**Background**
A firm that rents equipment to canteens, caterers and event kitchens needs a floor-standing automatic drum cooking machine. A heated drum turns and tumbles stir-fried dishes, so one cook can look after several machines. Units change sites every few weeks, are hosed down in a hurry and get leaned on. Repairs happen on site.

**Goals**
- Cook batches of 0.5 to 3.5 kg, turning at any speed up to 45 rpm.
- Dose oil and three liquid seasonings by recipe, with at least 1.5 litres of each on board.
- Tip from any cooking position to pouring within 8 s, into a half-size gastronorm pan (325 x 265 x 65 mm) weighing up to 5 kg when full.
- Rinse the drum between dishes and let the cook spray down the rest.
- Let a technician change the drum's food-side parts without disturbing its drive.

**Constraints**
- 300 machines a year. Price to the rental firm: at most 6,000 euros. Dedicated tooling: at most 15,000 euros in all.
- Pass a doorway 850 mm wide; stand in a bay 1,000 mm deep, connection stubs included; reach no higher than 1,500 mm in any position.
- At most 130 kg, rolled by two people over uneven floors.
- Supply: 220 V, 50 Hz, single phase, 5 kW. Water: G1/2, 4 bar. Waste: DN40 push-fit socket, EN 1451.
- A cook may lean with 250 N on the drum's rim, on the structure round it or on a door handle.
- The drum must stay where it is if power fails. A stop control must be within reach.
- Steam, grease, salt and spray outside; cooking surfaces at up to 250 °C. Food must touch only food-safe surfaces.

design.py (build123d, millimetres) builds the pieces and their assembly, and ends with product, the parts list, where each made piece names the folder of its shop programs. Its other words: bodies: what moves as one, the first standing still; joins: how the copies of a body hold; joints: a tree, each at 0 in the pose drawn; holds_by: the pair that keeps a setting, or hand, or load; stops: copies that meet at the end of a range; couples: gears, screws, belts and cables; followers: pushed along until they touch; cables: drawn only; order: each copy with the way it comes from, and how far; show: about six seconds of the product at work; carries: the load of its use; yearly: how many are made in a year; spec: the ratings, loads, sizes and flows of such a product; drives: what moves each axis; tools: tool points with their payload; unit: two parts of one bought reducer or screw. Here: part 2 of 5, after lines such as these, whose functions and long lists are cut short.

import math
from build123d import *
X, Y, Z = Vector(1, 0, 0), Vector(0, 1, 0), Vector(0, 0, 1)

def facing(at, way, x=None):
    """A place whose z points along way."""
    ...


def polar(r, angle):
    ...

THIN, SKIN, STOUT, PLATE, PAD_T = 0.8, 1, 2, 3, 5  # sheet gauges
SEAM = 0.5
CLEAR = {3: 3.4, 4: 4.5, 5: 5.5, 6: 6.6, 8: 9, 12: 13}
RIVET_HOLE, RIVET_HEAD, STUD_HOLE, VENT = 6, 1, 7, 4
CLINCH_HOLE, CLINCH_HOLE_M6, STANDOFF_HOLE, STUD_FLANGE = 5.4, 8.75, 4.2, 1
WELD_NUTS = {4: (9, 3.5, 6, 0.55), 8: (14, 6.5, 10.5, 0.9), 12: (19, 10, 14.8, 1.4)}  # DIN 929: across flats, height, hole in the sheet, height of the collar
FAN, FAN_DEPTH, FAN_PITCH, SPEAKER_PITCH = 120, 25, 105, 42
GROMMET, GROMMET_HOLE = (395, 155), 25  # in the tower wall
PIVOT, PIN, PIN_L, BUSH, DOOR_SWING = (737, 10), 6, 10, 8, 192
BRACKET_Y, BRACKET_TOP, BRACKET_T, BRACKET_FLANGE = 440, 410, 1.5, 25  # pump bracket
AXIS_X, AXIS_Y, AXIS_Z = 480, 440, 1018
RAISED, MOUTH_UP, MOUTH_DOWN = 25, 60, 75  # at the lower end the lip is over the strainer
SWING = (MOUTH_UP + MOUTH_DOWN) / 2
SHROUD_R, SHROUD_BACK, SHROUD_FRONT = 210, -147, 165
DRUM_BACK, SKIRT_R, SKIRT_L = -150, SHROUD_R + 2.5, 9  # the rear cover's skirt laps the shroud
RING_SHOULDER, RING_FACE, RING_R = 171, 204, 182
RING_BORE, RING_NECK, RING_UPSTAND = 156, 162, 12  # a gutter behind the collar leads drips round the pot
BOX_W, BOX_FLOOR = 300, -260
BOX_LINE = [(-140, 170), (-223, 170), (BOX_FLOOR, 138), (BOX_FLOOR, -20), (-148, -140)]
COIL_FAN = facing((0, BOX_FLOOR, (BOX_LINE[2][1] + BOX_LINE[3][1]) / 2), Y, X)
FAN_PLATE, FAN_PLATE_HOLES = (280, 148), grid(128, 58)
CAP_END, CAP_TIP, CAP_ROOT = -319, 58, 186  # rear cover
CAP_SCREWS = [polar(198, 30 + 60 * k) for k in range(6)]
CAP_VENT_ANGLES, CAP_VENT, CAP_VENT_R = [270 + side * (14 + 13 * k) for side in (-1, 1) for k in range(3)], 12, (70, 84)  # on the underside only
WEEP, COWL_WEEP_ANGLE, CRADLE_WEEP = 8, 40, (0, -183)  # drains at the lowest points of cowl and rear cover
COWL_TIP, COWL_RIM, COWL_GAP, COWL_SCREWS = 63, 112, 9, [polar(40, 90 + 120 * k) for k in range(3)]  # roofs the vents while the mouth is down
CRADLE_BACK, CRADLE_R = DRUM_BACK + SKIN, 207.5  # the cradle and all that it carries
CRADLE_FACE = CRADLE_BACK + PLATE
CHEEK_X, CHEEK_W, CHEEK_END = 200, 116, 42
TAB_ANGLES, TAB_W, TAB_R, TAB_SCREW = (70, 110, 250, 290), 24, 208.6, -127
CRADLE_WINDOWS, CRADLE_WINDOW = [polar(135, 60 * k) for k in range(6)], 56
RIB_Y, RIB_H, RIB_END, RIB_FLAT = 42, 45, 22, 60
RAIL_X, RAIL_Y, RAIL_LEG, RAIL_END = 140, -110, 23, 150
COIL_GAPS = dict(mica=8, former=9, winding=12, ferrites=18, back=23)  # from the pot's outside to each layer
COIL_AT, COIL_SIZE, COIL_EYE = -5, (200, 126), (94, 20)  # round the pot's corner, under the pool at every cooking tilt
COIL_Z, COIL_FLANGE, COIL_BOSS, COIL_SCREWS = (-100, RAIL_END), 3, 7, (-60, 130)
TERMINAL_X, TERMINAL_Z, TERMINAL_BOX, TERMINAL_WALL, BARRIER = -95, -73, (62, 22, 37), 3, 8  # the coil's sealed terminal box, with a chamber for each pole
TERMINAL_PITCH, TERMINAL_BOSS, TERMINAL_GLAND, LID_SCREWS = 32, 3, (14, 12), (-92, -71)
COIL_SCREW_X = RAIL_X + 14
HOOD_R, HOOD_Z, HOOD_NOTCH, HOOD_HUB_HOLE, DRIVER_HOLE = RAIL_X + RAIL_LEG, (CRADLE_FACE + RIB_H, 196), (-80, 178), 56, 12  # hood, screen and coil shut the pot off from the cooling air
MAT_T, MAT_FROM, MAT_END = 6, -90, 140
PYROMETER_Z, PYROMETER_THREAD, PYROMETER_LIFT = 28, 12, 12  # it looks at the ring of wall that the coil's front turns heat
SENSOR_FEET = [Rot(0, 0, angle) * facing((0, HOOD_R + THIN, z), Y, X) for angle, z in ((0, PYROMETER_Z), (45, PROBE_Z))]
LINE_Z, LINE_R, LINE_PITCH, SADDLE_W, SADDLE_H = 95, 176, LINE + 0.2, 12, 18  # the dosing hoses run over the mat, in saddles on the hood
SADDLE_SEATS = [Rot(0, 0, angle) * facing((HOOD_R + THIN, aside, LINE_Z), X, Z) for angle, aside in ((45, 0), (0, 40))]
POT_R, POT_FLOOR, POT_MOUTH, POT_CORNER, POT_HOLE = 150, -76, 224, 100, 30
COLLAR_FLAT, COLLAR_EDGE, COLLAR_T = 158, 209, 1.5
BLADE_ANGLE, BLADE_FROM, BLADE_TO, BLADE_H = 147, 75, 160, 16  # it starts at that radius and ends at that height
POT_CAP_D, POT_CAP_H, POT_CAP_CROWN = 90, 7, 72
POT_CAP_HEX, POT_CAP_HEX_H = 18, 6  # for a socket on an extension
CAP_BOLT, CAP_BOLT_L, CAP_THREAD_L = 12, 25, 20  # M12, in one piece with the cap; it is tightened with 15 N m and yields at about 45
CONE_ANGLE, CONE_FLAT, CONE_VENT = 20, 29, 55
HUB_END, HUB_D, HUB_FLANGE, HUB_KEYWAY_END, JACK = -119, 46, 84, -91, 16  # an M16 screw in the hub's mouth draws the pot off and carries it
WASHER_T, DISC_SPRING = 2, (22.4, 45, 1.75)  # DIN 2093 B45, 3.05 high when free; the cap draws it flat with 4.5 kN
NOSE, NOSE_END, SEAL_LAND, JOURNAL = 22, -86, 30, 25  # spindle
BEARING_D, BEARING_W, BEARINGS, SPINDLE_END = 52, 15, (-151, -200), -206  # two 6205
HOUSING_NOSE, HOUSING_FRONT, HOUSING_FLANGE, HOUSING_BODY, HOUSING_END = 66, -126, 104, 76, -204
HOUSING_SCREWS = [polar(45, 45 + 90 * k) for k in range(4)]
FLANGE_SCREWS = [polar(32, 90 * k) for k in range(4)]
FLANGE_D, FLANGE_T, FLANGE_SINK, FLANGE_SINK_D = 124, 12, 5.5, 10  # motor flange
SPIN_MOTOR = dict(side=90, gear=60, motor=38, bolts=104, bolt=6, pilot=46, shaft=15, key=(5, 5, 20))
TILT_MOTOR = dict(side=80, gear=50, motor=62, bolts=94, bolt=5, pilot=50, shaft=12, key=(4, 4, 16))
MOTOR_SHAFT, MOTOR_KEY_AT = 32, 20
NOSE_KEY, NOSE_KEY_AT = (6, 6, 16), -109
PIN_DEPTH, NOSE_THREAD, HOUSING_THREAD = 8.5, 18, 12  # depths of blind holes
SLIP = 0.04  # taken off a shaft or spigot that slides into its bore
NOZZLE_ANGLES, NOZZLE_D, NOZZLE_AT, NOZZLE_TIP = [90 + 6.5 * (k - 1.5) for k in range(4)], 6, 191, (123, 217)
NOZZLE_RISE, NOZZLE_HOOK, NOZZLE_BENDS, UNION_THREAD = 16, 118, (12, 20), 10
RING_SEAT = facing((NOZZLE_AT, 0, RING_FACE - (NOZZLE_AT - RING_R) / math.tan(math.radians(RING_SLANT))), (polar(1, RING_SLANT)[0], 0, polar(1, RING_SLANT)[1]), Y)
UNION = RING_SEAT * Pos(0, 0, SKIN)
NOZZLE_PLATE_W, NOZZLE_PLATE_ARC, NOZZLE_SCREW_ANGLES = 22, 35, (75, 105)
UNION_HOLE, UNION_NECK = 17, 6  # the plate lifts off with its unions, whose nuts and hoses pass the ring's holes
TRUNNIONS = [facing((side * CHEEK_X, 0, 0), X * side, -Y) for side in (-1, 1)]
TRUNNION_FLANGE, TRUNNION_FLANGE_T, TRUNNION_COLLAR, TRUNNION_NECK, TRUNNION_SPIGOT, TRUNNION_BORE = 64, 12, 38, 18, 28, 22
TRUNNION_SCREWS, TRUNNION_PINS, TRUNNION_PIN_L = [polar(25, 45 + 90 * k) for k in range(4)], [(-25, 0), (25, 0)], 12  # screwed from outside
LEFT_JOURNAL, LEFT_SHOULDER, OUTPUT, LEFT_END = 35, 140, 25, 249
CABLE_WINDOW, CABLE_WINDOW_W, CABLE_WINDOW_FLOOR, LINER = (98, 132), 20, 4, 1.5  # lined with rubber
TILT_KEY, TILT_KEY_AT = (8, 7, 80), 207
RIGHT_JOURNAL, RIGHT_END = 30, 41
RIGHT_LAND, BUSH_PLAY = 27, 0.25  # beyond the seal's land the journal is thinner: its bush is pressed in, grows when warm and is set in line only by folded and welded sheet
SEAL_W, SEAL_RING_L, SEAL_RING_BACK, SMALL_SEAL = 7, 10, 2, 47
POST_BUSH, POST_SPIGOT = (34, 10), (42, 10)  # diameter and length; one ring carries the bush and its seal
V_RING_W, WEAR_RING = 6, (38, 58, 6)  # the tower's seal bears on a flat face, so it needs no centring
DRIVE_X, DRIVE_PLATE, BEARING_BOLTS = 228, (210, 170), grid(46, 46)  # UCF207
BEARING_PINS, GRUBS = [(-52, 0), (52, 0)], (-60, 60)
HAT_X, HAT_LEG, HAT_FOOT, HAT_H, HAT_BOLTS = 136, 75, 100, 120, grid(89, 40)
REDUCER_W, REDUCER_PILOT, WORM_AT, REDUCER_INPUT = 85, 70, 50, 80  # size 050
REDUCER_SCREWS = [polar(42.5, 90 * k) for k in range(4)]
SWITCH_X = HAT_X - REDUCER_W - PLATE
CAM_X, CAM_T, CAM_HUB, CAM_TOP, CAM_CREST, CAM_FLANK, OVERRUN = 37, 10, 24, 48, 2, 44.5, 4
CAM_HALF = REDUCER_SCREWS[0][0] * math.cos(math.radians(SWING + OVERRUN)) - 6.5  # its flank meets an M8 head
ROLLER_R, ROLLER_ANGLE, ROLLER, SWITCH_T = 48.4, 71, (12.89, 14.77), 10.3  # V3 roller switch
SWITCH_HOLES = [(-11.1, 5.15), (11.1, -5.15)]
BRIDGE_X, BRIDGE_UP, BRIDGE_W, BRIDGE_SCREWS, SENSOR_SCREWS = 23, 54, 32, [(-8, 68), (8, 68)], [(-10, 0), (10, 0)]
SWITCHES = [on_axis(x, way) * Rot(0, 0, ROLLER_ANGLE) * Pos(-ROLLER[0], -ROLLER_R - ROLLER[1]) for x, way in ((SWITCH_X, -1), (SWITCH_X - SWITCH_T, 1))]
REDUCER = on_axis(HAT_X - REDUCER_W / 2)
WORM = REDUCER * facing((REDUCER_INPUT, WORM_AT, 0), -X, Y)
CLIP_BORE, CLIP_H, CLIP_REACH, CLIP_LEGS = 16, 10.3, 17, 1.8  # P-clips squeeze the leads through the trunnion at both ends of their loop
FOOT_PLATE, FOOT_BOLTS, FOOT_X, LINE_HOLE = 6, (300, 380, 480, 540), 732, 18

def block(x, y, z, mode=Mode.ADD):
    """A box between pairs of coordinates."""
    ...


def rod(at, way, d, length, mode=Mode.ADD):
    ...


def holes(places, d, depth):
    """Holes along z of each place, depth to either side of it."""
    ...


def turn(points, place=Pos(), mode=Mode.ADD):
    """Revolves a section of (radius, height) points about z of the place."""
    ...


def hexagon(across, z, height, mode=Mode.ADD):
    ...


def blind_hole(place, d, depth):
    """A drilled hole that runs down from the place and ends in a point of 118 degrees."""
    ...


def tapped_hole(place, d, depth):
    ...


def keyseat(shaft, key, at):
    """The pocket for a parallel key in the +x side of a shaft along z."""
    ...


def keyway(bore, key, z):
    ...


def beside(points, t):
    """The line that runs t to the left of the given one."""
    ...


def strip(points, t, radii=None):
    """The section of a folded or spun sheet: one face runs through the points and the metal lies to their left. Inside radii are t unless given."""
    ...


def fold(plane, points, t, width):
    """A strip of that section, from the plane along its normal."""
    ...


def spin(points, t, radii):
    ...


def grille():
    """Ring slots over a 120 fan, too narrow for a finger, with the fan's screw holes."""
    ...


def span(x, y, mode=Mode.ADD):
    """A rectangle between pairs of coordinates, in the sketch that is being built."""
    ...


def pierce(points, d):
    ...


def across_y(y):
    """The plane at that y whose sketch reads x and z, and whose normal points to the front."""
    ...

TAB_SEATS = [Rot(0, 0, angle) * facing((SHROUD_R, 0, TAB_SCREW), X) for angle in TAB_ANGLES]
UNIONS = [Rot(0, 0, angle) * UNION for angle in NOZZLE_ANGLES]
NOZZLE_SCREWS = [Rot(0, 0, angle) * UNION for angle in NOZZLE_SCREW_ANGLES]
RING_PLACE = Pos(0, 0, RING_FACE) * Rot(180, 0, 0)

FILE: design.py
RING_LINE, RING_RADII = [(RING_BORE, -RING_UPSTAND), (RING_NECK, -RING_UPSTAND), (RING_NECK, 0), (RING_R, 0), (SHROUD_R, RING_FACE - RING_SHOULDER), (SHROUD_R, RING_FACE - SHROUD_FRONT)], [2] * 4
RING_HOLES = [(RING_PLACE.inverse() * seat * Pos(0, 0, -SKIN), d) for seats, d in ((UNIONS, UNION_HOLE), (NOZZLE_SCREWS, WELD_NUTS[4][2])) for seat in seats]


def make_front_ring():
    with BuildPart() as ring:
        spin(RING_LINE, SKIN, RING_RADII)
        for seat, d in RING_HOLES:
            holes([seat], d, 2 * SKIN)
    return ring.part


def make_nozzle_plate():
    with BuildPart() as plate:
        with BuildSketch(Plane(Rot(0, 0, 90 - NOZZLE_PLATE_ARC / 2) * RING_SEAT * Plane.YZ.location)):
            span((-NOZZLE_PLATE_W / 2, NOZZLE_PLATE_W / 2), (0, SKIN))
        revolve(axis=Axis.Z, revolution_arc=NOZZLE_PLATE_ARC)
        holes(UNIONS, UNION_THREAD + 0.2, 2 * SKIN)
        holes(NOZZLE_SCREWS, CLEAR[4], 2 * SKIN)
    return plate.part


SADDLE_TOP = 2 * LINE_PITCH
SADDLE_HEEL, SADDLE_TOE = SADDLE_TOP + SADDLE_H, SADDLE_TOP + SADDLE_H + 8


def make_line_saddle():
    half = [(SADDLE_TOP, SADDLE_H), (SADDLE_HEEL, 0), (SADDLE_TOE, 0)]
    with BuildPart() as saddle:
        fold(across_y(SADDLE_W / 2), [(-x, z) for x, z in half[::-1]] + half, SKIN, SADDLE_W)
    return saddle.part


CAP_DEEP = DRUM_BACK - CAP_END
CAP_LINE, CAP_RADII = [(0, 0), (CAP_TIP, 0), (CAP_ROOT, CAP_DEEP), (SKIRT_R, CAP_DEEP), (SKIRT_R, CAP_DEEP + SKIRT_L)], [6, 4, 2]
CAP_FLARE = CAP_DEEP / (CAP_ROOT - CAP_TIP)
COWL_LINE, COWL_RADII = [(0, 0), (COWL_TIP, 0), (COWL_RIM, (COWL_RIM - COWL_TIP) * CAP_FLARE)], [CAP_RADII[0] + COWL_GAP + SKIN]


def on_cover(r, angle):
    return Rot(0, 0, angle) * facing((r, 0, (r - CAP_TIP) * CAP_FLARE), (CAP_FLARE, 0, -1))


# Water runs toward the cowl only while these vents face down, and leaves by its weep; when they face up, the cowl is uphill of them
CAP_VENT_SEATS = [on_cover(r, angle) for r in CAP_VENT_R for angle in CAP_VENT_ANGLES]
COWL_BEND = COWL_RADII[0] + SKIN
COWL_WEEP = Pos(0, COWL_BEND * math.tan(math.atan(CAP_FLARE) / 2) - COWL_TIP, COWL_BEND) * Rot(180 - COWL_WEEP_ANGLE, 0, 0) * Pos(0, 0, COWL_BEND)


def make_motor_cover():
    with BuildPart() as cover:
        spin(CAP_LINE, SKIN, CAP_RADII)
        holes([Pos(*screw, CAP_DEEP) for screw in CAP_SCREWS], CLEAR[4], 2 * SKIN)
        holes(CAP_VENT_SEATS, CAP_VENT, 2 * SKIN)  # the motor's cooling air leaves here, under the cowl
        holes([Pos(*screw) for screw in COWL_SCREWS], STANDOFF_HOLE, 2 * SKIN)
    return cover.part


def make_vent_cowl():
    with BuildPart() as cowl:
        spin(COWL_LINE, SKIN, COWL_RADII)
        holes([Pos(*screw) for screw in COWL_SCREWS], CLEAR[3], 2 * SKIN)
        holes([COWL_WEEP], WEEP, 3 * SKIN)
    return cowl.part


def make_coil_box():
    low, high = beside(BOX_LINE, SKIN)[-2:]
    way = (high - low).normalized()
    axis_at = low - way * (low.X / way.X)  # where the back's inner face would cross the pot's axis
    with BuildPart() as box:
        fold(Plane.YZ.offset(-BOX_W / 2), BOX_LINE, SKIN, BOX_W)
        with BuildSketch(Plane.XY.offset(BOX_LINE[0][1])):
            Circle(SHROUD_R)
        extrude(amount=-SKIN, mode=Mode.SUBTRACT)
        with BuildSketch(Plane((0, axis_at.X, axis_at.Y), X, X.cross(Vector(0, way.X, way.Y)))):
            Ellipse(SHROUD_R, SHROUD_R / way.X)  # the back follows the shroud
        extrude(amount=2 * SKIN, both=True, mode=Mode.SUBTRACT)
        with BuildSketch(Plane(COIL_FAN)):
            RectangleRounded(2 * FAN - 10, FAN + 4, 4)
        extrude(amount=SKIN, mode=Mode.SUBTRACT)
        holes([COIL_FAN * Pos(*hole) for hole in FAN_PLATE_HOLES], CLINCH_HOLE, 2 * SKIN)
    return box.part


def make_box_side():
    with BuildPart() as side:
        with BuildSketch() as flat:
            Polygon(*beside(BOX_LINE, SKIN), align=None)
            fillet([flat.vertices().sort_by_distance(p)[0] for p in beside(BOX_LINE, SKIN)[1:-1]], SKIN)
            span((-math.sqrt(SHROUD_R**2 - (BOX_W / 2 - SKIN) ** 2), 0), (SHROUD_BACK, RING_FACE), Mode.SUBTRACT)
        extrude(amount=SKIN)
    return side.part


def make_fan_plate():
    with BuildPart() as plate:
        with BuildSketch():
            RectangleRounded(*FAN_PLATE, 5)
            add(grille(), mode=Mode.SUBTRACT)
            pierce(FAN_PLATE_HOLES, CLEAR[4])
        extrude(amount=-SKIN)
    return plate.part


def nozzle_path():
    """Corners of a nozzle's centre line, from the seat of its union."""
    seat, out = UNION.position, Plane(UNION).z_dir
    elbow = seat + out * NOZZLE_RISE
    crown = NOZZLE_TIP[1] + (elbow.X - NOZZLE_TIP[0]) / math.tan(math.radians(180 - NOZZLE_HOOK))
    return [Plane(UNION).to_local_coords(corner) for corner in (seat, elbow, Vector(elbow.X, 0, crown), Vector(NOZZLE_TIP[0], 0, NOZZLE_TIP[1]))]


def make_nozzle():
    with BuildPart() as nozzle:
        with BuildLine() as path:
            FilletPolyline(*nozzle_path(), radius=NOZZLE_BENDS)
        with BuildSketch():
            Circle(NOZZLE_D / 2)
            Circle(NOZZLE_D / 2 - 1, mode=Mode.SUBTRACT)
        sweep(path=path.wire())
    return nozzle.part


# ---- Cradle
PIN_SEATS = [trunnion * Pos(*pin) for trunnion in TRUNNIONS for pin in TRUNNION_PINS]
TRUNNION_SEATS = [trunnion * Pos(*screw) for trunnion in TRUNNIONS for screw in TRUNNION_SCREWS]


def make_cradle():
    ears = [*((angle, CHEEK_X, CHEEK_W, CHEEK_END) for angle in (0, 180)), *((angle, TAB_R, TAB_W, TAB_SCREW + 10) for angle in TAB_ANGLES)]
    with BuildPart() as cradle:
        with BuildSketch(Plane.XY.offset(CRADLE_BACK)):
            Circle(CRADLE_R)
            for angle, r, width, _ in ears:
                with Locations(Rot(0, 0, angle)):
                    span((r - 2.5 * PLATE, SHROUD_R), (-width / 2 - PLATE, width / 2 + PLATE), Mode.SUBTRACT)  # bend relief
            pierce([(0, 0)], HOUSING_NOSE + 0.2)
            pierce(HOUSING_SCREWS, CLEAR[6])
            pierce(CAP_SCREWS, CLINCH_HOLE)
            pierce(CRADLE_WINDOWS, CRADLE_WINDOW)
            pierce([CRADLE_WEEP], WEEP)
        extrude(amount=PLATE)
        for angle, r, width, end in ears:
            fold(Plane(Rot(0, 0, angle) * across_y(width / 2).location), [(r - 3 * PLATE, CRADLE_BACK), (r, CRADLE_BACK), (r, end)], PLATE, width)
        holes(TAB_SEATS, CLINCH_HOLE, 2 * PLATE)
        holes(TRUNNIONS, TRUNNION_SPIGOT + 0.2, 2 * PLATE)
        holes(TRUNNION_SEATS, CLINCH_HOLE_M6, 2 * PLATE)
        holes(PIN_SEATS, PIN + 0.1, 2 * PLATE)
    return cradle.part


def make_cradle_rib():
    half = [(CHEEK_X - 2 * PLATE - 1, 0), (CHEEK_X - PLATE, PLATE + 1), (CHEEK_X - PLATE, RIB_END), (RIB_FLAT, RIB_H)]  # its corners clear the cheeks' bends
    with BuildPart() as rib:
        with BuildSketch():
            Polygon(*half, *((-x, y) for x, y in half[::-1]), align=None)
        extrude(amount=PLATE)
    return rib.part


def coil_rail(side):
    with BuildPart() as rail:
        fold(Plane.XY.offset(CRADLE_FACE), [(side * (RAIL_X + RAIL_LEG), RAIL_Y), (side * RAIL_X, RAIL_Y), (side * RAIL_X, RAIL_Y - RAIL_LEG)][::side], STOUT, RAIL_END - CRADLE_FACE)
        holes([facing((side * COIL_SCREW_X, RAIL_Y, z), Y) for z in COIL_SCREWS], CLEAR[4], 2 * STOUT)
    return rail.part


def make_left_coil_rail():
    return coil_rail(-1)


def make_right_coil_rail():
    return coil_rail(1)


def arch(r, foot):
    """Half an octagon over the pot, on two legs."""
    half = r * math.tan(math.radians(22.5))
    return [(-r, foot), (-r, half), (-half, r), (half, r), (r, half), (r, foot)]


def make_heat_hood():
    with BuildPart() as hood:
        fold(Plane.XY.offset(HOOD_Z[0]), arch(HOOD_R, RAIL_Y - STOUT), THIN, HOOD_Z[1] - HOOD_Z[0])
        block((-SHROUD_R, SHROUD_R), (-SHROUD_R, HOOD_NOTCH[0]), (HOOD_NOTCH[1], RING_FACE), Mode.SUBTRACT)  # clear of the front ring
        holes(SENSOR_FEET, PYROMETER_THREAD + 2, 2 * THIN)
    return hood.part


def make_heat_screen():
    with BuildPart() as screen:
        with BuildSketch() as flat:
            Polygon(*arch(HOOD_R, RAIL_Y)[::-1], align=None)
            fillet(flat.vertices(), 2)
            pierce([(0, 0)], HOOD_HUB_HOLE)
            pierce(HOUSING_SCREWS, DRIVER_HOLE)
        extrude(amount=THIN)
    return screen.part


def make_heat_mat():
    with BuildPart() as mat:
        extrude((Plane.XY.offset(HOOD_Z[0]) * strip(arch(HOOD_R + THIN, MAT_FROM), MAT_T, [2 * THIN] * 4)).faces(), MAT_END - HOOD_Z[0], dir=Z)
        with Locations(*SENSOR_FEET):
            block((-20, 40), (-16, 16), (-MAT_T, 2 * MAT_T), Mode.SUBTRACT)
        with Locations(*SADDLE_SEATS):
            for side in (-1, 1):
                block(sorted((side * (SADDLE_HEEL - MAT_T - 4), side * (SADDLE_TOE + 2))), (-SADDLE_W / 2 - 2, SADDLE_W / 2 + 2), (-MAT_T, 2 * MAT_T), Mode.SUBTRACT)
    return mat.part


def make_sensor_bracket():
    with BuildPart() as bracket:
        fold(across_y(12), [(-12, PYROMETER_LIFT), (18, PYROMETER_LIFT), (18, 0), (34, 0)], BRACKET_T, 24)
        holes([Pos(0, 0, PYROMETER_LIFT)], PYROMETER_THREAD + 0.5, 2 * BRACKET_T)
    return bracket.part


def trunnion_flange(journal, end):
    """Section from the spigot in the cheek, over flange and collar, to where the journal ends."""
    spigot, r, collar = TRUNNION_SPIGOT / 2, TRUNNION_FLANGE / 2, TRUNNION_COLLAR / 2
    return [(spigot - SEAM, -PLATE), (spigot, SEAM - PLATE), (spigot, 0), (r - SEAM, 0), (r, SEAM), (r, TRUNNION_FLANGE_T - SEAM), (r - SEAM, TRUNNION_FLANGE_T), (collar, TRUNNION_FLANGE_T), (collar, TRUNNION_NECK),
            ((journal - SLIP) / 2, TRUNNION_NECK), ((journal - SLIP) / 2, end - 2), (journal / 2 - 1, end)]


def trunnion_holes():
    holes([Pos(*screw) for screw in TRUNNION_SCREWS], CLEAR[6], TRUNNION_FLANGE_T)
    for pin in TRUNNION_PINS:
        blind_hole(facing(pin, -Z), PIN, PIN_DEPTH)


def bore_mouth(z, inward):
    """The chamfer over which the leads enter a trunnion."""
    return [(TRUNNION_BORE / 2 + 1, z), (TRUNNION_BORE / 2, z + inward)]


LEFT_PROFILE = [*trunnion_flange(LEFT_JOURNAL, LEFT_SHOULDER), ((OUTPUT - SLIP) / 2, LEFT_SHOULDER), ((OUTPUT - SLIP) / 2, LEFT_END - 1), (OUTPUT / 2 - 1, LEFT_END)]
*RIGHT_ROOT, _, RIGHT_TIP = trunnion_flange(RIGHT_JOURNAL, RIGHT_END)
RIGHT_PROFILE = [*RIGHT_ROOT, ((RIGHT_JOURNAL - SLIP) / 2, RIGHT_LAND), ((RIGHT_JOURNAL - BUSH_PLAY) / 2, RIGHT_LAND + 1), ((RIGHT_JOURNAL - BUSH_PLAY) / 2, RIGHT_END - 2), RIGHT_TIP]
MAGNET = (6, 3)
WINDOW_PLANE, WINDOW_L = Plane((CABLE_WINDOW_FLOOR, 0, sum(CABLE_WINDOW) / 2), Z, X), CABLE_WINDOW[1] - CABLE_WINDOW[0]


def make_left_trunnion():
    with BuildPart() as trunnion:
        turn([(0, 1 - PLATE), *bore_mouth(-PLATE, 1)[::-1], *LEFT_PROFILE, (0, LEFT_END)])
        blind_hole(facing((0, 0, -PLATE), -Z), TRUNNION_BORE, CABLE_WINDOW[1] + PLATE)
        with BuildSketch(WINDOW_PLANE):
            SlotOverall(WINDOW_L, CABLE_WINDOW_W)  # the cables leave here
        extrude(amount=LEFT_JOURNAL, mode=Mode.SUBTRACT)
        keyseat(OUTPUT, TILT_KEY, TILT_KEY_AT)
        blind_hole(Pos(0, 0, LEFT_END), MAGNET[0] + 0.1, MAGNET[1])
        trunnion_holes()
    return trunnion.part


def make_right_trunnion():
    with BuildPart() as trunnion:
        turn([*bore_mouth(-PLATE, 1)[::-1], *RIGHT_PROFILE, *bore_mouth(RIGHT_END, -1)])
        trunnion_holes()
    return trunnion.part


def make_window_grommet():
    r = (LEFT_JOURNAL - SLIP) / 2
    with BuildPart() as grommet:  # slit, so that it goes round the laid leads; a foam plug in it shuts the drum's air out of the tower
        turn([(r, CABLE_WINDOW[0] - 2 * LINER), (r + LINER, CABLE_WINDOW[0] - 2 * LINER), (r + LINER, LEFT_SHOULDER), (r, LEFT_SHOULDER)])
        for margin, mode in ((2 * LINER, Mode.INTERSECT), (0, Mode.ADD), (-2 * LINER, Mode.SUBTRACT)):
            with BuildSketch(WINDOW_PLANE):
                SlotOverall(WINDOW_L + margin, CABLE_WINDOW_W + margin)
            extrude(amount=r, mode=mode)
        turn([(TRUNNION_BORE / 2, 0), (r + LINER, 0), (r + LINER, LEFT_END), (TRUNNION_BORE / 2, LEFT_END)], mode=Mode.INTERSECT)
    return grommet.part


WEAR_RING_OUTSIDE = [(WEAR_RING[1] / 2 - SEAM, WEAR_RING[2]), (WEAR_RING[1] / 2, WEAR_RING[2] - SEAM), (WEAR_RING[1] / 2, 0)]
WEAR_RING_INSIDE = [(WEAR_RING[0] / 2 + SEAM, WEAR_RING[2]), (WEAR_RING[0] / 2, WEAR_RING[2] - SEAM), (WEAR_RING[0] / 2, 0)]


def make_tower_seal_ring():
    with BuildPart() as ring:
        turn(WEAR_RING_OUTSIDE[::-1] + WEAR_RING_INSIDE)
    return ring.part


POST_RING_R, BUSH_AT = SMALL_SEAL / 2 + PLATE, 1 - POST_SPIGOT[1]
POST_RING_OUTSIDE = [(POST_RING_R - SEAM, SEAL_RING_L), (POST_RING_R, SEAL_RING_L - SEAM), (POST_RING_R, 0), (POST_SPIGOT[0] / 2, 0), (POST_SPIGOT[0] / 2, SEAM - POST_SPIGOT[1]), (POST_SPIGOT[0] / 2 - SEAM, -POST_SPIGOT[1])]
POST_RING_INSIDE = [(SMALL_SEAL / 2 + SEAM, SEAL_RING_L), (SMALL_SEAL / 2, SEAL_RING_L - 1), (SMALL_SEAL / 2, SEAL_RING_BACK), (POST_BUSH[0] / 2 + SEAM, SEAL_RING_BACK), (POST_BUSH[0] / 2, SEAL_RING_BACK - 1),
                    (POST_BUSH[0] / 2, BUSH_AT), (RIGHT_JOURNAL / 2 + 1, BUSH_AT), (RIGHT_JOURNAL / 2 + 1, -POST_SPIGOT[1])]


def make_post_seal_ring():
    with BuildPart() as ring:
        turn(POST_RING_OUTSIDE[::-1] + POST_RING_INSIDE)
    return ring.part


# ---- Tilt drive
def make_drive_plate():
    with BuildPart() as plate:
        with BuildSketch():
            Rectangle(*DRIVE_PLATE)
            pierce([(0, 0)], LEFT_JOURNAL + 15)
            pierce(BEARING_BOLTS, WELD_NUTS[12][2])
            pierce(HAT_BOLTS, WELD_NUTS[8][2])
            pierce(BEARING_PINS, PIN)
        extrude(amount=PLATE)
    return plate.part


def make_reducer_bracket():
    foot = DRIVE_X - HAT_X - PLATE
    with BuildPart() as bracket:
        fold(across_y(HAT_H / 2), [(-HAT_FOOT, foot), (-HAT_LEG, foot), (-HAT_LEG, 0), (HAT_LEG, 0), (HAT_LEG, foot), (HAT_FOOT, foot)], PLATE, HAT_H)
        holes([Pos()], REDUCER_PILOT + 0.2, 2 * PLATE)
        holes([Pos(*screw) for screw in REDUCER_SCREWS] + [Pos(*bolt, foot) for bolt in HAT_BOLTS], CLEAR[8], 2 * PLATE)
    return bracket.part


SWITCH_SEATS = [(p.Y - AXIS_Y, p.Z - AXIS_Z) for p in ((switch * Pos(*hole)).position for switch in SWITCHES for hole in SWITCH_HOLES)]


def make_switch_plate():
    with BuildPart() as plate:
        with BuildSketch() as flat:
            Polygon((-76, -60), (76, -60), (76, 0), (22, 78), (-22, 78), (-76, 0), align=None)
            fillet(flat.vertices(), 6)
            pierce([(0, 0)], REDUCER_PILOT + 0.2)
            pierce(REDUCER_SCREWS[:3], 8.4)
            pierce(SWITCH_SEATS + BRIDGE_SCREWS, 3)  # M3
        extrude(amount=PLATE)
    return plate.part


def make_sensor_bridge():
    foot = SWITCH_X - PLATE - BRIDGE_X
    with BuildPart() as bridge:
        fold(Plane.YZ.offset(-BRIDGE_W / 2), [(-14, 0), (BRIDGE_UP + PLATE, 0), (BRIDGE_UP + PLATE, foot), (BRIDGE_UP + 22, foot)], PLATE, BRIDGE_W)
        holes([Pos(*screw, foot) for screw in BRIDGE_SCREWS], CLEAR[3], 2 * PLATE)
        holes([Pos(*screw) for screw in SENSOR_SCREWS], 3, 2 * PLATE)  # M3
    return bridge.part


def make_cam():
    with BuildPart() as cam:
        with BuildSketch(Plane.XY.rotated((0, 0, MOUTH_UP - SWING))) as flat:  # in the middle of the swing the lobe points down
            Polygon((0, -CAM_HALF), (CAM_FLANK, -CAM_HALF), (CAM_TOP, -CAM_CREST), (CAM_TOP, CAM_CREST), (CAM_FLANK, CAM_HALF), (0, CAM_HALF), align=None)
            Circle(CAM_HUB)
            fillet(flat.vertices().filter_by_position(Axis.X, CAM_FLANK, CAM_TOP), 3)
            fillet(flat.vertices().filter_by_position(Axis.X, CAM_HUB / 2, CAM_HUB - 1), 6)
            pierce([(0, 0)], OUTPUT)
        extrude(amount=CAM_T)
        keyway(OUTPUT, TILT_KEY, (0, CAM_T))
        holes([facing((-CAM_HUB, 0, CAM_T / 2), -X)], 4, CAM_HUB - OUTPUT / 4)  # M4 set screw
    return cam.part


# ---- Spindle
COLLAR_AT, SHOULDER_AT = HUB_END - WASHER_T - DISC_SPRING[2], BEARINGS[0] + BEARING_W
GROOVE_D, GROOVE_W, SOCKET_DEPTH, SOCKET_KEYWAY = 23.9, 1.3, 28, 23  # circlip DIN 471, 25 x 1.2
BEARING_SEAT, BEARING_BORE = JOURNAL + 0.01, BEARING_D + 0.02  # k6 and G7: the inner rings are pressed on, and the outer ones slide in by hand
RELIEF_D, RELIEF = 24.6, (BEARINGS[1] + BEARING_W + 3, BEARINGS[0] - 3)
SPINDLE_PROFILE = [(JOURNAL / 2 - SEAM, SPINDLE_END), (BEARING_SEAT / 2, SPINDLE_END + 1), (BEARING_SEAT / 2, SHOULDER_AT), (SEAL_LAND / 2, SHOULDER_AT), (SEAL_LAND / 2, COLLAR_AT - 1.5), (SEAL_LAND / 2 - SEAM, COLLAR_AT),
                   ((NOSE - SLIP) / 2, COLLAR_AT), ((NOSE - SLIP) / 2, NOSE_END - 1), (NOSE / 2 - 1, NOSE_END)]


def make_spindle():
    with BuildPart() as spindle:
        turn([(0, SPINDLE_END), *SPINDLE_PROFILE, (0, NOSE_END)])
        for d, (start, end) in ((GROOVE_D, (BEARINGS[1] - GROOVE_W, BEARINGS[1])), (RELIEF_D, RELIEF)):
            turn([(d / 2, start), (JOURNAL, start), (JOURNAL, end), (d / 2, end)], mode=Mode.SUBTRACT)
        blind_hole(facing((0, 0, SPINDLE_END), -Z), SPIN_MOTOR["shaft"] - 0.3, SOCKET_DEPTH)
        holes([Pos(0, 0, SPINDLE_END)], SPIN_MOTOR["shaft"], SOCKET_DEPTH - SEAM)  # reamed
        keyway(SPIN_MOTOR["shaft"], SPIN_MOTOR["key"], (SPINDLE_END, SPINDLE_END + SOCKET_KEYWAY))
        tapped_hole(Pos(0, 0, NOSE_END), CAP_BOLT, NOSE_THREAD)
        keyseat(NOSE, NOSE_KEY, NOSE_KEY_AT)
    return spindle.part


SPACER_D, SPACER_BORE, SPACER_L = 31, JOURNAL + 0.2, BEARINGS[0] - BEARINGS[1] - BEARING_W


def make_bearing_spacer():
    with BuildPart() as spacer:
        with BuildSketch():
            Circle(SPACER_D / 2)
            Circle(SPACER_BORE / 2, mode=Mode.SUBTRACT)
        extrude(amount=SPACER_L)
    return spacer.part


HOUSING_BACK = CRADLE_BACK - 10
HOUSING_OUTSIDE = [(HOUSING_BODY / 2 - SEAM, HOUSING_END), (HOUSING_BODY / 2, HOUSING_END + SEAM), (HOUSING_BODY / 2, HOUSING_BACK), (HOUSING_FLANGE / 2, HOUSING_BACK), (HOUSING_FLANGE / 2, CRADLE_BACK),
                   (HOUSING_NOSE / 2, CRADLE_BACK), (HOUSING_NOSE / 2, HOUSING_FRONT - 1), (HOUSING_NOSE / 2 - 1, HOUSING_FRONT)]
HOUSING_INSIDE = [(SMALL_SEAL / 2 + SEAM, HOUSING_FRONT), (SMALL_SEAL / 2, HOUSING_FRONT - 1), (SMALL_SEAL / 2, SHOULDER_AT), (BEARING_BORE / 2, SHOULDER_AT), (BEARING_BORE / 2, HOUSING_END + SEAM), (BEARING_D / 2 + SEAM, HOUSING_END)]


def make_spindle_housing():
    with BuildPart() as housing:
        turn(HOUSING_OUTSIDE + HOUSING_INSIDE)
        holes([Pos(*screw, CRADLE_BACK) for screw in HOUSING_SCREWS], 6, CRADLE_BACK - HOUSING_BACK)  # M6
        for screw in FLANGE_SCREWS:
            tapped_hole(facing((*screw, HOUSING_END), -Z), 5, HOUSING_THREAD)
    return housing.part


def motor_bolts(motor):
    return [polar(motor["bolts"] / 2, 45 + 90 * k) for k in range(4)]


FLANGE_END, FLANGE_SPIGOT = FLANGE_T + BEARINGS[1] - HOUSING_END - 0.2, BEARING_BORE - SLIP  # the spigot shuts the rear bearing in, and stops just short of it
FLANGE_OUTSIDE = [(FLANGE_D / 2 - SEAM, 0), (FLANGE_D / 2, SEAM), (FLANGE_D / 2, FLANGE_T - SEAM), (FLANGE_D / 2 - SEAM, FLANGE_T), (FLANGE_SPIGOT / 2, FLANGE_T), (FLANGE_SPIGOT / 2, FLANGE_END - SEAM), (FLANGE_SPIGOT / 2 - SEAM, FLANGE_END)]
FLANGE_INSIDE = [(SPIN_MOTOR["pilot"] / 2, FLANGE_END), (SPIN_MOTOR["pilot"] / 2, SEAM), (SPIN_MOTOR["pilot"] / 2 + SEAM, 0)]


def make_motor_flange():
    with BuildPart() as plate:
        turn(FLANGE_OUTSIDE + FLANGE_INSIDE)
        holes([Pos(*bolt) for bolt in motor_bolts(SPIN_MOTOR)], 6, FLANGE_T)  # M6
        with Locations(*[facing(screw, -Z) for screw in FLANGE_SCREWS]):
            CounterBoreHole(CLEAR[5] / 2, FLANGE_SINK_D / 2, FLANGE_SINK, FLANGE_T)
    return plate.part


# ---- Pot
POT_BACK = POT_FLOOR - STOUT
POT_LINE, POT_RADII = [(POT_HOLE / 2, POT_BACK), (POT_R + STOUT, POT_BACK), (POT_R + STOUT, POT_MOUTH)], [POT_CORNER]
COLLAR_LINE, COLLAR_RADII = [(POT_R + STOUT, 0), (COLLAR_FLAT, 0), (RING_R, POT_MOUTH - COLLAR_EDGE)], [2 * COLLAR_T]


def make_pot():
    with BuildPart() as pot:
        spin(POT_LINE, STOUT, POT_RADII)
    return pot.part


def make_pot_collar():
    with BuildPart() as collar:
        spin(COLLAR_LINE, COLLAR_T, COLLAR_RADII)
    return collar.part


HUB_FRONT, HUB_WEB, HUB_PILOT, HUB_DEPTH = POT_FLOOR + 0.2, POT_BACK - 4, POT_HOLE - 0.2, NOSE_END + 1 - HUB_END  # the cap bears on the hub, not on the coat
HUB_OUTSIDE = [(HUB_D / 2 - SEAM, HUB_END), (HUB_D / 2, HUB_END + SEAM), (HUB_D / 2, HUB_WEB), (HUB_FLANGE / 2, HUB_WEB), (HUB_FLANGE / 2, POT_BACK), (HUB_PILOT / 2, POT_BACK), (HUB_PILOT / 2, HUB_FRONT)]
HUB_MOUTH = [(NOSE / 2 + SEAM, HUB_END), (NOSE / 2, HUB_END + SEAM)]


def make_pot_hub():
    with BuildPart() as hub:
        turn([*HUB_OUTSIDE, (JACK / 2, HUB_FRONT), (JACK / 2, HUB_END + SEAM), *HUB_MOUTH[::-1]])
        blind_hole(facing((0, 0, HUB_END), -Z), NOSE - 0.3, HUB_DEPTH)
        holes([Pos(0, 0, HUB_END)], NOSE, HUB_DEPTH - SEAM)  # reamed
        keyway(NOSE, NOSE_KEY, (HUB_END, HUB_KEYWAY_END))
    return hub.part


# A cone from the hub to the pot's corner takes the bending that the flat floor can't bear
CONE_RIM = Vector(POT_R - POT_CORNER, POT_FLOOR + POT_CORNER) + Vector(polar(POT_CORNER + STOUT + COLLAR_T, CONE_ANGLE - 90))
CONE_FOOT = CONE_RIM.Y - (CONE_RIM.X - CONE_FLAT) * math.tan(math.radians(CONE_ANGLE))
CONE_LINE, CONE_RADII = [(HUB_D / 2 + 0.1, CONE_FOOT), (CONE_FLAT, CONE_FOOT), (CONE_RIM.X, CONE_RIM.Y)], [2 * COLLAR_T]
CONE_VENT_SEAT = facing((CONE_VENT, 0, CONE_FOOT + (CONE_VENT - CONE_FLAT) * math.tan(math.radians(CONE_ANGLE))), Vector(0, 0, -1).rotate(Axis.Y, -CONE_ANGLE))


def make_pot_cone():
    with BuildPart() as cone:
        spin(CONE_LINE, COLLAR_T, CONE_RADII)
        holes([CONE_VENT_SEAT], VENT, 2 * COLLAR_T)  # the air behind it can swell
    return cone.part

O_RING, O_REBATE = (85, 2.5), 1.8  # bore and cord; it lies flush with the cap's rim and leaves no crevice
POT_CAP_RIM = [(O_RING[0] / 2, 0), (O_RING[0] / 2, O_REBATE), (POT_CAP_D / 2, O_REBATE), (POT_CAP_D / 2, POT_CAP_H / 2), (POT_CAP_CROWN / 2 + 1.5, POT_CAP_H - 1.5), (POT_CAP_CROWN / 2, POT_CAP_H)]
CAP_SHANK = [(CAP_BOLT / 2 - 1.2, -CAP_BOLT_L), (CAP_BOLT / 2, 1.2 - CAP_BOLT_L), (CAP_BOLT / 2, -1), (CAP_BOLT / 2 + 1, 0)]


def make_pot_cap():
    with BuildPart() as cap:
        turn([(0, -CAP_BOLT_L), *CAP_SHANK, *POT_CAP_RIM, (0, POT_CAP_H)])  # seen from its mouth the pot turns anticlockwise, so the food's drag tightens it
        hexagon(POT_CAP_HEX, POT_CAP_H, POT_CAP_HEX_H)
    return cap.part


def make_blade():
    centre = (POT_R - POT_CORNER, POT_FLOOR + POT_CORNER)
    with BuildPart() as blade:
        with BuildSketch() as flat:
            for r, mode in ((POT_CORNER, Mode.ADD), (POT_CORNER - BLADE_H, Mode.SUBTRACT)):
                with Locations((centre[0], centre[1] + BLADE_TO)):
                    SlotCenterToCenter(2 * BLADE_TO, 2 * r, rotation=90, mode=mode)
            span((BLADE_FROM, SHROUD_R), (POT_BACK, BLADE_TO), Mode.INTERSECT)
            fillet(flat.vertices().group_by(Axis.Y)[-1].sort_by(Axis.X)[0], BLADE_H - 2)
            fillet(flat.vertices().group_by(Axis.X)[0].sort_by(Axis.Y)[-1], BLADE_H / 2)
        extrude(amount=STOUT)
    return blade.part


# ---- Standard parts
def shank(d, length, top=0):
    turn([(0, -length), (0.4 * d, -length), (d / 2, 0.1 * d - length), (d / 2, top), (0, top)])


def make_cap_screw(d, length):
    r = {3: 5.5, 4: 7, 5: 8.5, 6: 10, 8: 13, 12: 18}[d] / 2
    with BuildPart() as screw:
        shank(d, length)
        turn([(0, 0), (r, 0), (r, 0.9 * d), (r - 0.09 * d, d), (0, d)])
        hexagon(0.8 * d, 0.45 * d, d, Mode.SUBTRACT)
    return screw.part


def make_button_screw(d, length):
    r, h = 0.95 * d, 0.55 * d
    with BuildPart() as screw:
        with BuildSketch(Plane.XZ):
            with BuildLine():
                Polyline((0.39 * d, h), (0, h), (0, 0), (r, 0), (r, 0.15 * h))
                ThreePointArc((r, 0.15 * h), (0.72 * d, 0.66 * h), (0.39 * d, h))
            make_face()
        revolve(axis=Axis.Z)
        shank(d, length)
        hexagon(0.62 * d, 0.4 * h, h, Mode.SUBTRACT)
    return screw.part


def make_set_screw(d, length):
    with BuildPart() as screw:
        shank(d, length)
        hexagon(d / 2, -0.39 * d, d, Mode.SUBTRACT)
    return screw.part


def make_tapping_screw(d, length):
    with BuildPart() as screw:
        turn([(0, -length), (0.1 * d, -length), (d / 2, 0.8 * d - length), (d / 2, 0), (0.95 * d, 0), (0.95 * d, 0.48 * d), (0.63 * d, 0.83 * d), (0, 0.83 * d)])
        for x, y in ((0.45 * d, 0.09 * d), (0.09 * d, 0.45 * d)):
            block((-x, x), (-y, y), (0.4 * d, d), Mode.SUBTRACT)
    return screw.part


def make_nut(d, across, height):
    with BuildPart() as nut:
        hexagon(across, 0, height)
        holes([Pos()], d, height)
    return nut.part


def make_weld_nut(d):
    across, height, hole, collar = WELD_NUTS[d]
    with BuildPart() as nut:
        hexagon(across, 0, height)
        rod((0, 0, 0), -Z, hole - 0.1, collar)
        holes([Pos()], d, height)
    return nut.part


def make_flange_nut():
    with BuildPart() as nut:
        hexagon(8, 0, 5)
        turn([(0, 0), (5.9, 0), (5.9, 1), (4, 1.8), (0, 1.8)])
        holes([Pos()], 5, 5)
    return nut.part


def make_rivet_nut():
    with BuildPart() as nut:  # at its set length, without the bulge behind the wall
        turn([(2, -8), (2.6, -8), (2.95, -7.6), (2.95, 0), (4.5, 0), (4.5, RIVET_HEAD), (2, RIVET_HEAD)])
    return nut.part


def make_clinch_nut(d):
    hole, rim, height = {4: (CLINCH_HOLE, 3.95, 2), 6: (CLINCH_HOLE_M6, 5.5, 4)}[d]
    with BuildPart() as nut:
        turn([(d / 2, -0.9), (hole / 2, -0.9), (hole / 2, 0), (rim, 0), (rim, height), (d / 2, height)])
    return nut.part


def make_sleeve(bore, d, length):
    with BuildPart() as sleeve:
        turn([(bore / 2, 0), (d / 2, 0), (d / 2, length), (bore / 2, length)])
    return sleeve.part


def make_weld_stud(d, length):
    rim = (d + 1.5) / 2
    with BuildPart() as stud:  # its flange melts a trace into the sheet
        turn([(0, -0.03), (rim, -0.03), (rim, STUD_FLANGE), (0.45 * d, STUD_FLANGE), (0.45 * d, 2), (d / 2, 2), (d / 2, length - 0.1 * d), (0.4 * d, length), (0, length)])
    return stud.part


def make_dowel(d, length):
    with BuildPart() as pin:
        rod((0, 0, 0), Z, d, length)
        chamfer(pin.edges().filter_by(GeomType.CIRCLE), min(d / 10, length / 15))
    return pin.part


def make_key(key):
    with BuildPart() as bar:
        with BuildSketch():
            SlotOverall(key[2], key[0])
        extrude(amount=key[1])
    return bar.part


def make_circlip():
    r = GROOVE_D / 2
    with BuildPart() as ring:
        with BuildSketch():
            with Locations((0, 0.6)):
                Circle(r + 2.4)
            span((-6, 6), (-r - 4.2, 0))
            Circle(r, mode=Mode.SUBTRACT)
            span((-2.1, 2.1), (-2 * r, 0), Mode.SUBTRACT)
            pierce([(-4.1, -13.8), (4.1, -13.8)], 2)
        extrude(amount=1.2)
    return ring.part


def make_lip_seal(shaft, outside):
    r, rim = (shaft - SLIP) / 2, outside / 2
    with BuildPart() as seal:
        turn([(r + 1.5, 0), (rim - 0.6, 0), (rim, 0.7), (rim, SEAL_W), (rim - 2, SEAL_W), (rim - 2, 2), (r + 2.2, 2), (r + 2.4, 6.6), (r + 1.6, 6.6), (r, 5), (r + 1.4, 2)])
    return seal.part


def make_v_ring():
    r = LEFT_JOURNAL / 2 - 0.5
    with BuildPart() as ring:  # stretched onto its shaft, with the lip bent back to its fitted width
        turn([(r, 0), (r + 4, 0), (r + 4, 3.4), (r + 1.6, 3.8), (r + 4.8, 5.4), (r + 4.4, V_RING_W + 0.1), (r + 0.4, 4.5), (r, 4.5)])
    return ring.part


def make_o_ring():
    with BuildPart() as ring:
        Torus(sum(O_RING) / 2, O_RING[1] / 2)
    return ring.part


def make_door_bush():
    with BuildPart() as bush:
        turn([(PIN / 2 + 0.03, -5), (BUSH / 2 - 0.3, -5), (BUSH / 2 + 0.02, -4.5), (BUSH / 2 + 0.02, 0), (6, 0), (6, 1), (PIN / 2 + 0.03, 1)])
    return bush.part


def make_grommet():
    r = GROMMET_HOLE / 2
    with BuildPart() as grommet:
        turn([(9.5, -4), (r - 1, -4), (r + 0.8, -1.5), (r + 0.8, -SKIN), (r, -SKIN), (r, 0), (15, 0), (15, 1), (14, 2), (9.5, 2)])
    return grommet.part


def make_line_bush():
    r = LINE_HOLE / 2
    with BuildPart() as bush:  # lines the holes in foot, deck and rail, and snaps under the foot
        turn([(r - 1.5, -40), (r - 0.5, -40), (r - 0.1, -39), (r - 0.1, -FOOT_PLATE - 3), (r + 0.3, -FOOT_PLATE), (r - 0.1, -FOOT_PLATE), (r - 0.1, 0), (r + 2, 0), (r + 2, 1.5), (r - 0.5, 1.5), (r - 1.5, 0.5)])
    return bush.part


def make_ring_lug():
    with BuildPart() as lug:
        rod((0, 0, 0), Z, 9.5, 0.8)
        block((0, 12), (-2.5, 2.5), (0, 0.8))
        rod((10, 0, 3), X, 6, 12)
        holes([Pos()], 5.3, 1)
    return lug.part


def make_p_clip():
    with BuildPart() as clip:  # about the screw's hole; band and lining as one
        with BuildSketch(Plane.XZ):
            span((-CLIP_REACH, 6), (0, CLIP_LEGS))
            with Locations((-CLIP_REACH, CLIP_H)):
                Circle(CLIP_H - 0.05)
                Circle(CLIP_BORE / 2, mode=Mode.SUBTRACT)
        extrude(amount=6, both=True)
        holes([Pos()], 5.3, CLIP_LEGS)
    return clip.part


def make_hose_clamp(bore, d, width):
    with BuildPart() as clamp:  # drawn with the hose's end that it squeezes onto the tail
        turn([(bore / 2, 0), (d / 2, 0), (d / 2, width), (bore / 2, width)])
        block((d / 2 - 0.6, d / 2 + 0.35 * width), (-0.3 * width, 0.3 * width), (0, width))
    return clamp.part


# ---- Bought units: bearings and drives
def make_tower_bearing_housing():
    with BuildPart() as housing:
        with BuildSketch():
            RectangleRounded(117, 117, 12.5)
            pierce(BEARING_BOLTS, 14)
        extrude(amount=16)
        turn([(0, 16), (44.5, 16), (41.5, 34), (0, 34)])
        rod((0, -40, 25), -Y, 6, 12)  # grease nipple
        holes([Pos(*pin) for pin in BEARING_PINS], PIN + 0.1, PIN_L - 1)  # drilled at its dowel marks
        turn([(0, 0), (46, 0), (46, 6), (36, 9), (23.1, 9), (23.1, 29), (33, 29), (33, 34), (0, 34)], mode=Mode.SUBTRACT)
    return housing.part


INSERT = (LEFT_JOURNAL, 46.1, 1.5, 44.4, 37.4, 8)  # bore, rim, from, to, grub screws' place and thread


def make_bearing_insert(bore, rim, start, end, grub_at, grub):
    with BuildPart() as ring:
        turn([(bore / 2, start), (rim / 2, start), (rim / 2, end), (bore / 2, end)])
        chamfer(ring.edges().filter_by(GeomType.CIRCLE), 0.6)
        for angle in GRUBS:
            rod((0, 0, grub_at), polar(1, angle), grub, rim, Mode.SUBTRACT)
    return ring.part


def grub_places(bore, rim, start, end, grub_at, grub):
    return [Rot(0, 0, angle) * facing(((bore - SLIP) / 2 + grub, 0, grub_at), X) for angle in GRUBS]


REDUCER_TAPS = [facing((*screw, side * REDUCER_W / 2), Z * side) for side in (-1, 1) for screw in REDUCER_SCREWS]
REDUCER_FLANGE = [REDUCER.inverse() * WORM * Pos(*bolt) for bolt in motor_bolts(TILT_MOTOR)]


def make_reducer_case():
    face = REDUCER_W / 2
    with BuildPart() as case:
        with BuildSketch():
            with Locations((0, 12)):
                RectangleRounded(120, 144, 12)
        extrude(amount=face - 3, both=True)
        for y in (62, 70, 78):
            for side in (-1, 1):
                block((-48, 48), (y - 2, y + 2), sorted((side * (face - 12), side * face)), Mode.SUBTRACT)  # cooling ribs
        Cylinder(50, REDUCER_W)
        Cylinder(REDUCER_PILOT / 2, REDUCER_W + 5)
        rod((0, WORM_AT, 0), X, 56, REDUCER_INPUT)
        block((REDUCER_INPUT - 10, REDUCER_INPUT), (WORM_AT - 40, WORM_AT + 40), (-40, 40))
        Cylinder(44, 40, mode=Mode.SUBTRACT)
        holes([Pos()], 40.1, REDUCER_W)
        rod((REDUCER_INPUT, WORM_AT, 0), -X, 26.1, 128.2, Mode.SUBTRACT)
        rod((REDUCER_INPUT, WORM_AT, 0), -X, TILT_MOTOR["pilot"], 3.5, Mode.SUBTRACT)
        holes(REDUCER_TAPS, 8, 10)
        holes(REDUCER_FLANGE, TILT_MOTOR["bolt"], 10)
    return case.part


def make_worm_wheel():
    with BuildPart() as wheel:
        Cylinder(20, REDUCER_W + 7)
        Cylinder(39, 24)
        Cylinder(26, 39.8)
        holes([Pos()], OUTPUT, REDUCER_W)
        keyway(OUTPUT, TILT_KEY, (-REDUCER_W, REDUCER_W))
    return wheel.part


def make_worm():
    with BuildPart() as worm:
        turn([(0, 4), (13, 4), (13, 48), (10.5, 50), (10.5, 114), (13, 116), (13, 128), (0, 128)])
        holes([Pos()], TILT_MOTOR["shaft"], MOTOR_SHAFT + 2)
        keyway(TILT_MOTOR["shaft"], TILT_MOTOR["key"], (0, MOTOR_SHAFT))
    return worm.part


def make_gearmotor_case(motor):
    side, back = motor["side"], motor["gear"] + motor["motor"]
    with BuildPart() as case:
        with BuildSketch():
            RectangleRounded(side, side, 7)
            pierce(motor_bolts(motor), CLEAR[motor["bolt"]])
        extrude(amount=-motor["gear"])
        turn([(0, -back), (side / 2 - 6, -back), (side / 2 - 1, 5 - back), (side / 2 - 1, -motor["gear"]), (0, -motor["gear"])])
        rod((0, 0, 0), Z, motor["pilot"] - 0.1, 3)
        block((-side / 2 - 14, 6 - side / 2), (-10, 10), (-motor["gear"] - 26, -motor["gear"] - 2))  # cable outlet
        holes([Pos()], motor["shaft"] + 0.1, 15.1)
        rod((0, 0, -15.1), Z, motor["shaft"] + 8.1, 8.2, Mode.SUBTRACT)
    return case.part


def make_gearmotor_shaft(motor):
    r = (motor["shaft"] - SLIP) / 2
    with BuildPart() as shaft:
        turn([(0, -15), (r + 4, -15), (r + 4, -7), (r, -7), (r, MOTOR_SHAFT - 1), (r - 1, MOTOR_SHAFT), (0, MOTOR_SHAFT)])
        keyseat(motor["shaft"], motor["key"], MOTOR_KEY_AT)
    return shaft.part


SWITCH_HINGE, SWITCH_LEAN = (-11.5, 8.2, SWITCH_T / 2), 6.89


def make_switch_body():
    with BuildPart() as body:
        with BuildSketch():
            RectangleRounded(27.8, 15.9, 1)
            pierce(SWITCH_HOLES, 3.1)
        extrude(amount=SWITCH_T)
        for z in (0, SWITCH_T - 2.4):
            block((-13, -10), (7, 9.2), (z, z + 2.4))
        rod(Vector(SWITCH_HINGE) - Z * 4.2, Z, 1.6, 8.4, Mode.SUBTRACT)
        block((-9.25, -8.75), (-16, -7), (2.75, 7.55))  # common
        for y in (4.5, -1.5):
            block((13, 21.9), (y - 0.25, y + 0.25), (2.75, 7.55))
    return body.part


def make_switch_lever():
    with BuildPart() as lever:
        with Locations(Location(SWITCH_HINGE, (0, 0, SWITCH_LEAN))):
            Cylinder(0.7, SWITCH_T - 2.2)
            block((0, 26), (0.4, 0.9), (-2.2, 2.2))
            block((23.5, 26.5), (0.4, 3.8), (-1, 1))
        rod((*ROLLER, SWITCH_T / 2 - 1.6), Z, 4.8, 3.2)
    return lever.part


def make_angle_sensor():
    with BuildPart() as sensor:
        with BuildSketch():
            RectangleRounded(28, 22, 2)
            pierce(SENSOR_SCREWS, 3.2)
        extrude(amount=1.6)
        block((-2.5, 2.5), (-2, 2), (1.6, 3.4))
        block((-5, 5), (-11, -7), (1.6, 4))
    return sensor.part


# ---- Bought units: heating and electrics
def pot_room(layer):
    """All that lies between the pot's axis and a layer of the coil."""
    gap = COIL_GAPS[layer]
    r, back = POT_R + STOUT + gap, POT_BACK - gap
    with BuildPart(mode=Mode.PRIVATE) as room:
        with BuildSketch(Plane.XZ) as section:
            span((0, r), (back, POT_MOUTH))
            fillet(section.vertices().sort_by_distance((r, back))[0], POT_CORNER + STOUT + gap)
        revolve(axis=Axis.Z)
    return room.part


COIL_SEATS = [facing((side * COIL_SCREW_X, RAIL_Y, z), Y) for side in (-1, 1) for z in COIL_SCREWS]
CUT_OUT = Vector(0, -172, COIL_AT)
TERMINALS = [facing((TERMINAL_X + side * TERMINAL_PITCH / 2, RAIL_Y - TERMINAL_WALL - TERMINAL_BOSS, TERMINAL_Z), -Y, -Z) for side in (-1, 1)]
LUG_END = (22, 0, 3)
TERMINAL_LID = facing((TERMINAL_X, RAIL_Y - TERMINAL_BOX[1], COIL_Z[0] + TERMINAL_BOX[2] / 2), -Y, X)
LID_SEATS = [facing((TERMINAL_X, RAIL_Y - TERMINAL_BOX[1], z), -Y) for z in LID_SCREWS]


def make_coil_former():
    outside, inside, edge = pot_room("winding"), pot_room("former"), HOOD_R - STOUT
    with BuildPart() as former:
        block((-edge, edge), (-SHROUD_R, RAIL_Y), COIL_Z)
        add(outside, mode=Mode.INTERSECT)
        block((-edge, edge), (RAIL_Y, RAIL_Y + COIL_FLANGE), COIL_Z)
        rod(CUT_OUT, Y, 16, 20)  # cut-out and thermistor, facing the pot, with their socket
        add(inside, mode=Mode.SUBTRACT)
        for seat in COIL_SEATS:
            rod(seat.position, Y, 9, COIL_BOSS)
        holes(COIL_SEATS, 4, COIL_BOSS)  # M4 inserts
        wide, deep, long = TERMINAL_BOX
        with Locations(TERMINAL_LID):
            block((-wide / 2, wide / 2), (-long / 2, long / 2), (-deep, 0))
            for side in (-1, 1):
                block(sorted((side * BARRIER / 2, side * (wide / 2 - TERMINAL_WALL))), (TERMINAL_WALL - long / 2, long / 2 - TERMINAL_WALL), (TERMINAL_WALL - deep, 0), Mode.SUBTRACT)
        for terminal in TERMINALS:
            gland = (terminal * Pos(TERMINAL_Z - COIL_Z[0], 0, LUG_END[2])).position
            rod(gland, -Z, *TERMINAL_GLAND)
            rod(gland + Z * TERMINAL_WALL, -Z, 6.2, TERMINAL_GLAND[1] + TERMINAL_WALL, Mode.SUBTRACT)
        holes(LID_SEATS, 3, COIL_BOSS)  # blind M3 inserts
    return former.part


def make_coil_terminal():
    with BuildPart() as stud:
        turn([(0, -TERMINAL_BOSS), (4.75, -TERMINAL_BOSS), (4.75, 0), (2.5, 0), (2.5, 8.5), (2, 9), (0, 9)])
    return stud.part


def make_terminal_lid():
    with BuildPart() as lid:  # drawn as one with its moulded-on seal
        with BuildSketch(Plane(TERMINAL_LID)):
            RectangleRounded(TERMINAL_BOX[0], TERMINAL_BOX[2], 1)
        extrude(amount=TERMINAL_WALL)
        holes(LID_SEATS, CLEAR[3], TERMINAL_WALL)
    return lid.part


def make_coil_winding():
    outside, inside = pot_room("ferrites"), pot_room("winding")
    with BuildPart() as winding:
        with BuildSketch(across_y(RAIL_Y)):
            with Locations((0, COIL_AT)):
                SlotOverall(*COIL_SIZE)
                SlotOverall(*COIL_EYE, mode=Mode.SUBTRACT)
        extrude(amount=SHROUD_R)
        add(outside, mode=Mode.INTERSECT)
        add(inside, mode=Mode.SUBTRACT)
    return winding.part


def make_coil_ferrites():
    outside, inside = pot_room("back"), pot_room("ferrites")
    with BuildPart() as bars:
        with Locations(*[Rot(0, 0, side * angle) for side in (-1, 1) for angle in (6, 16, 26)]):
            block((-6, 6), (-SHROUD_R, 0), (-55, 55))
        add(outside, mode=Mode.INTERSECT)
        add(inside, mode=Mode.SUBTRACT)
    return bars.part


def make_mica_sheet():
    outside, inside = pot_room("former"), pot_room("mica")
    with BuildPart() as sheet:
        block((-SHROUD_R, SHROUD_R), (-SHROUD_R, RAIL_Y), COIL_Z)
        add(outside, mode=Mode.INTERSECT)
        add(inside, mode=Mode.SUBTRACT)
    return sheet.part
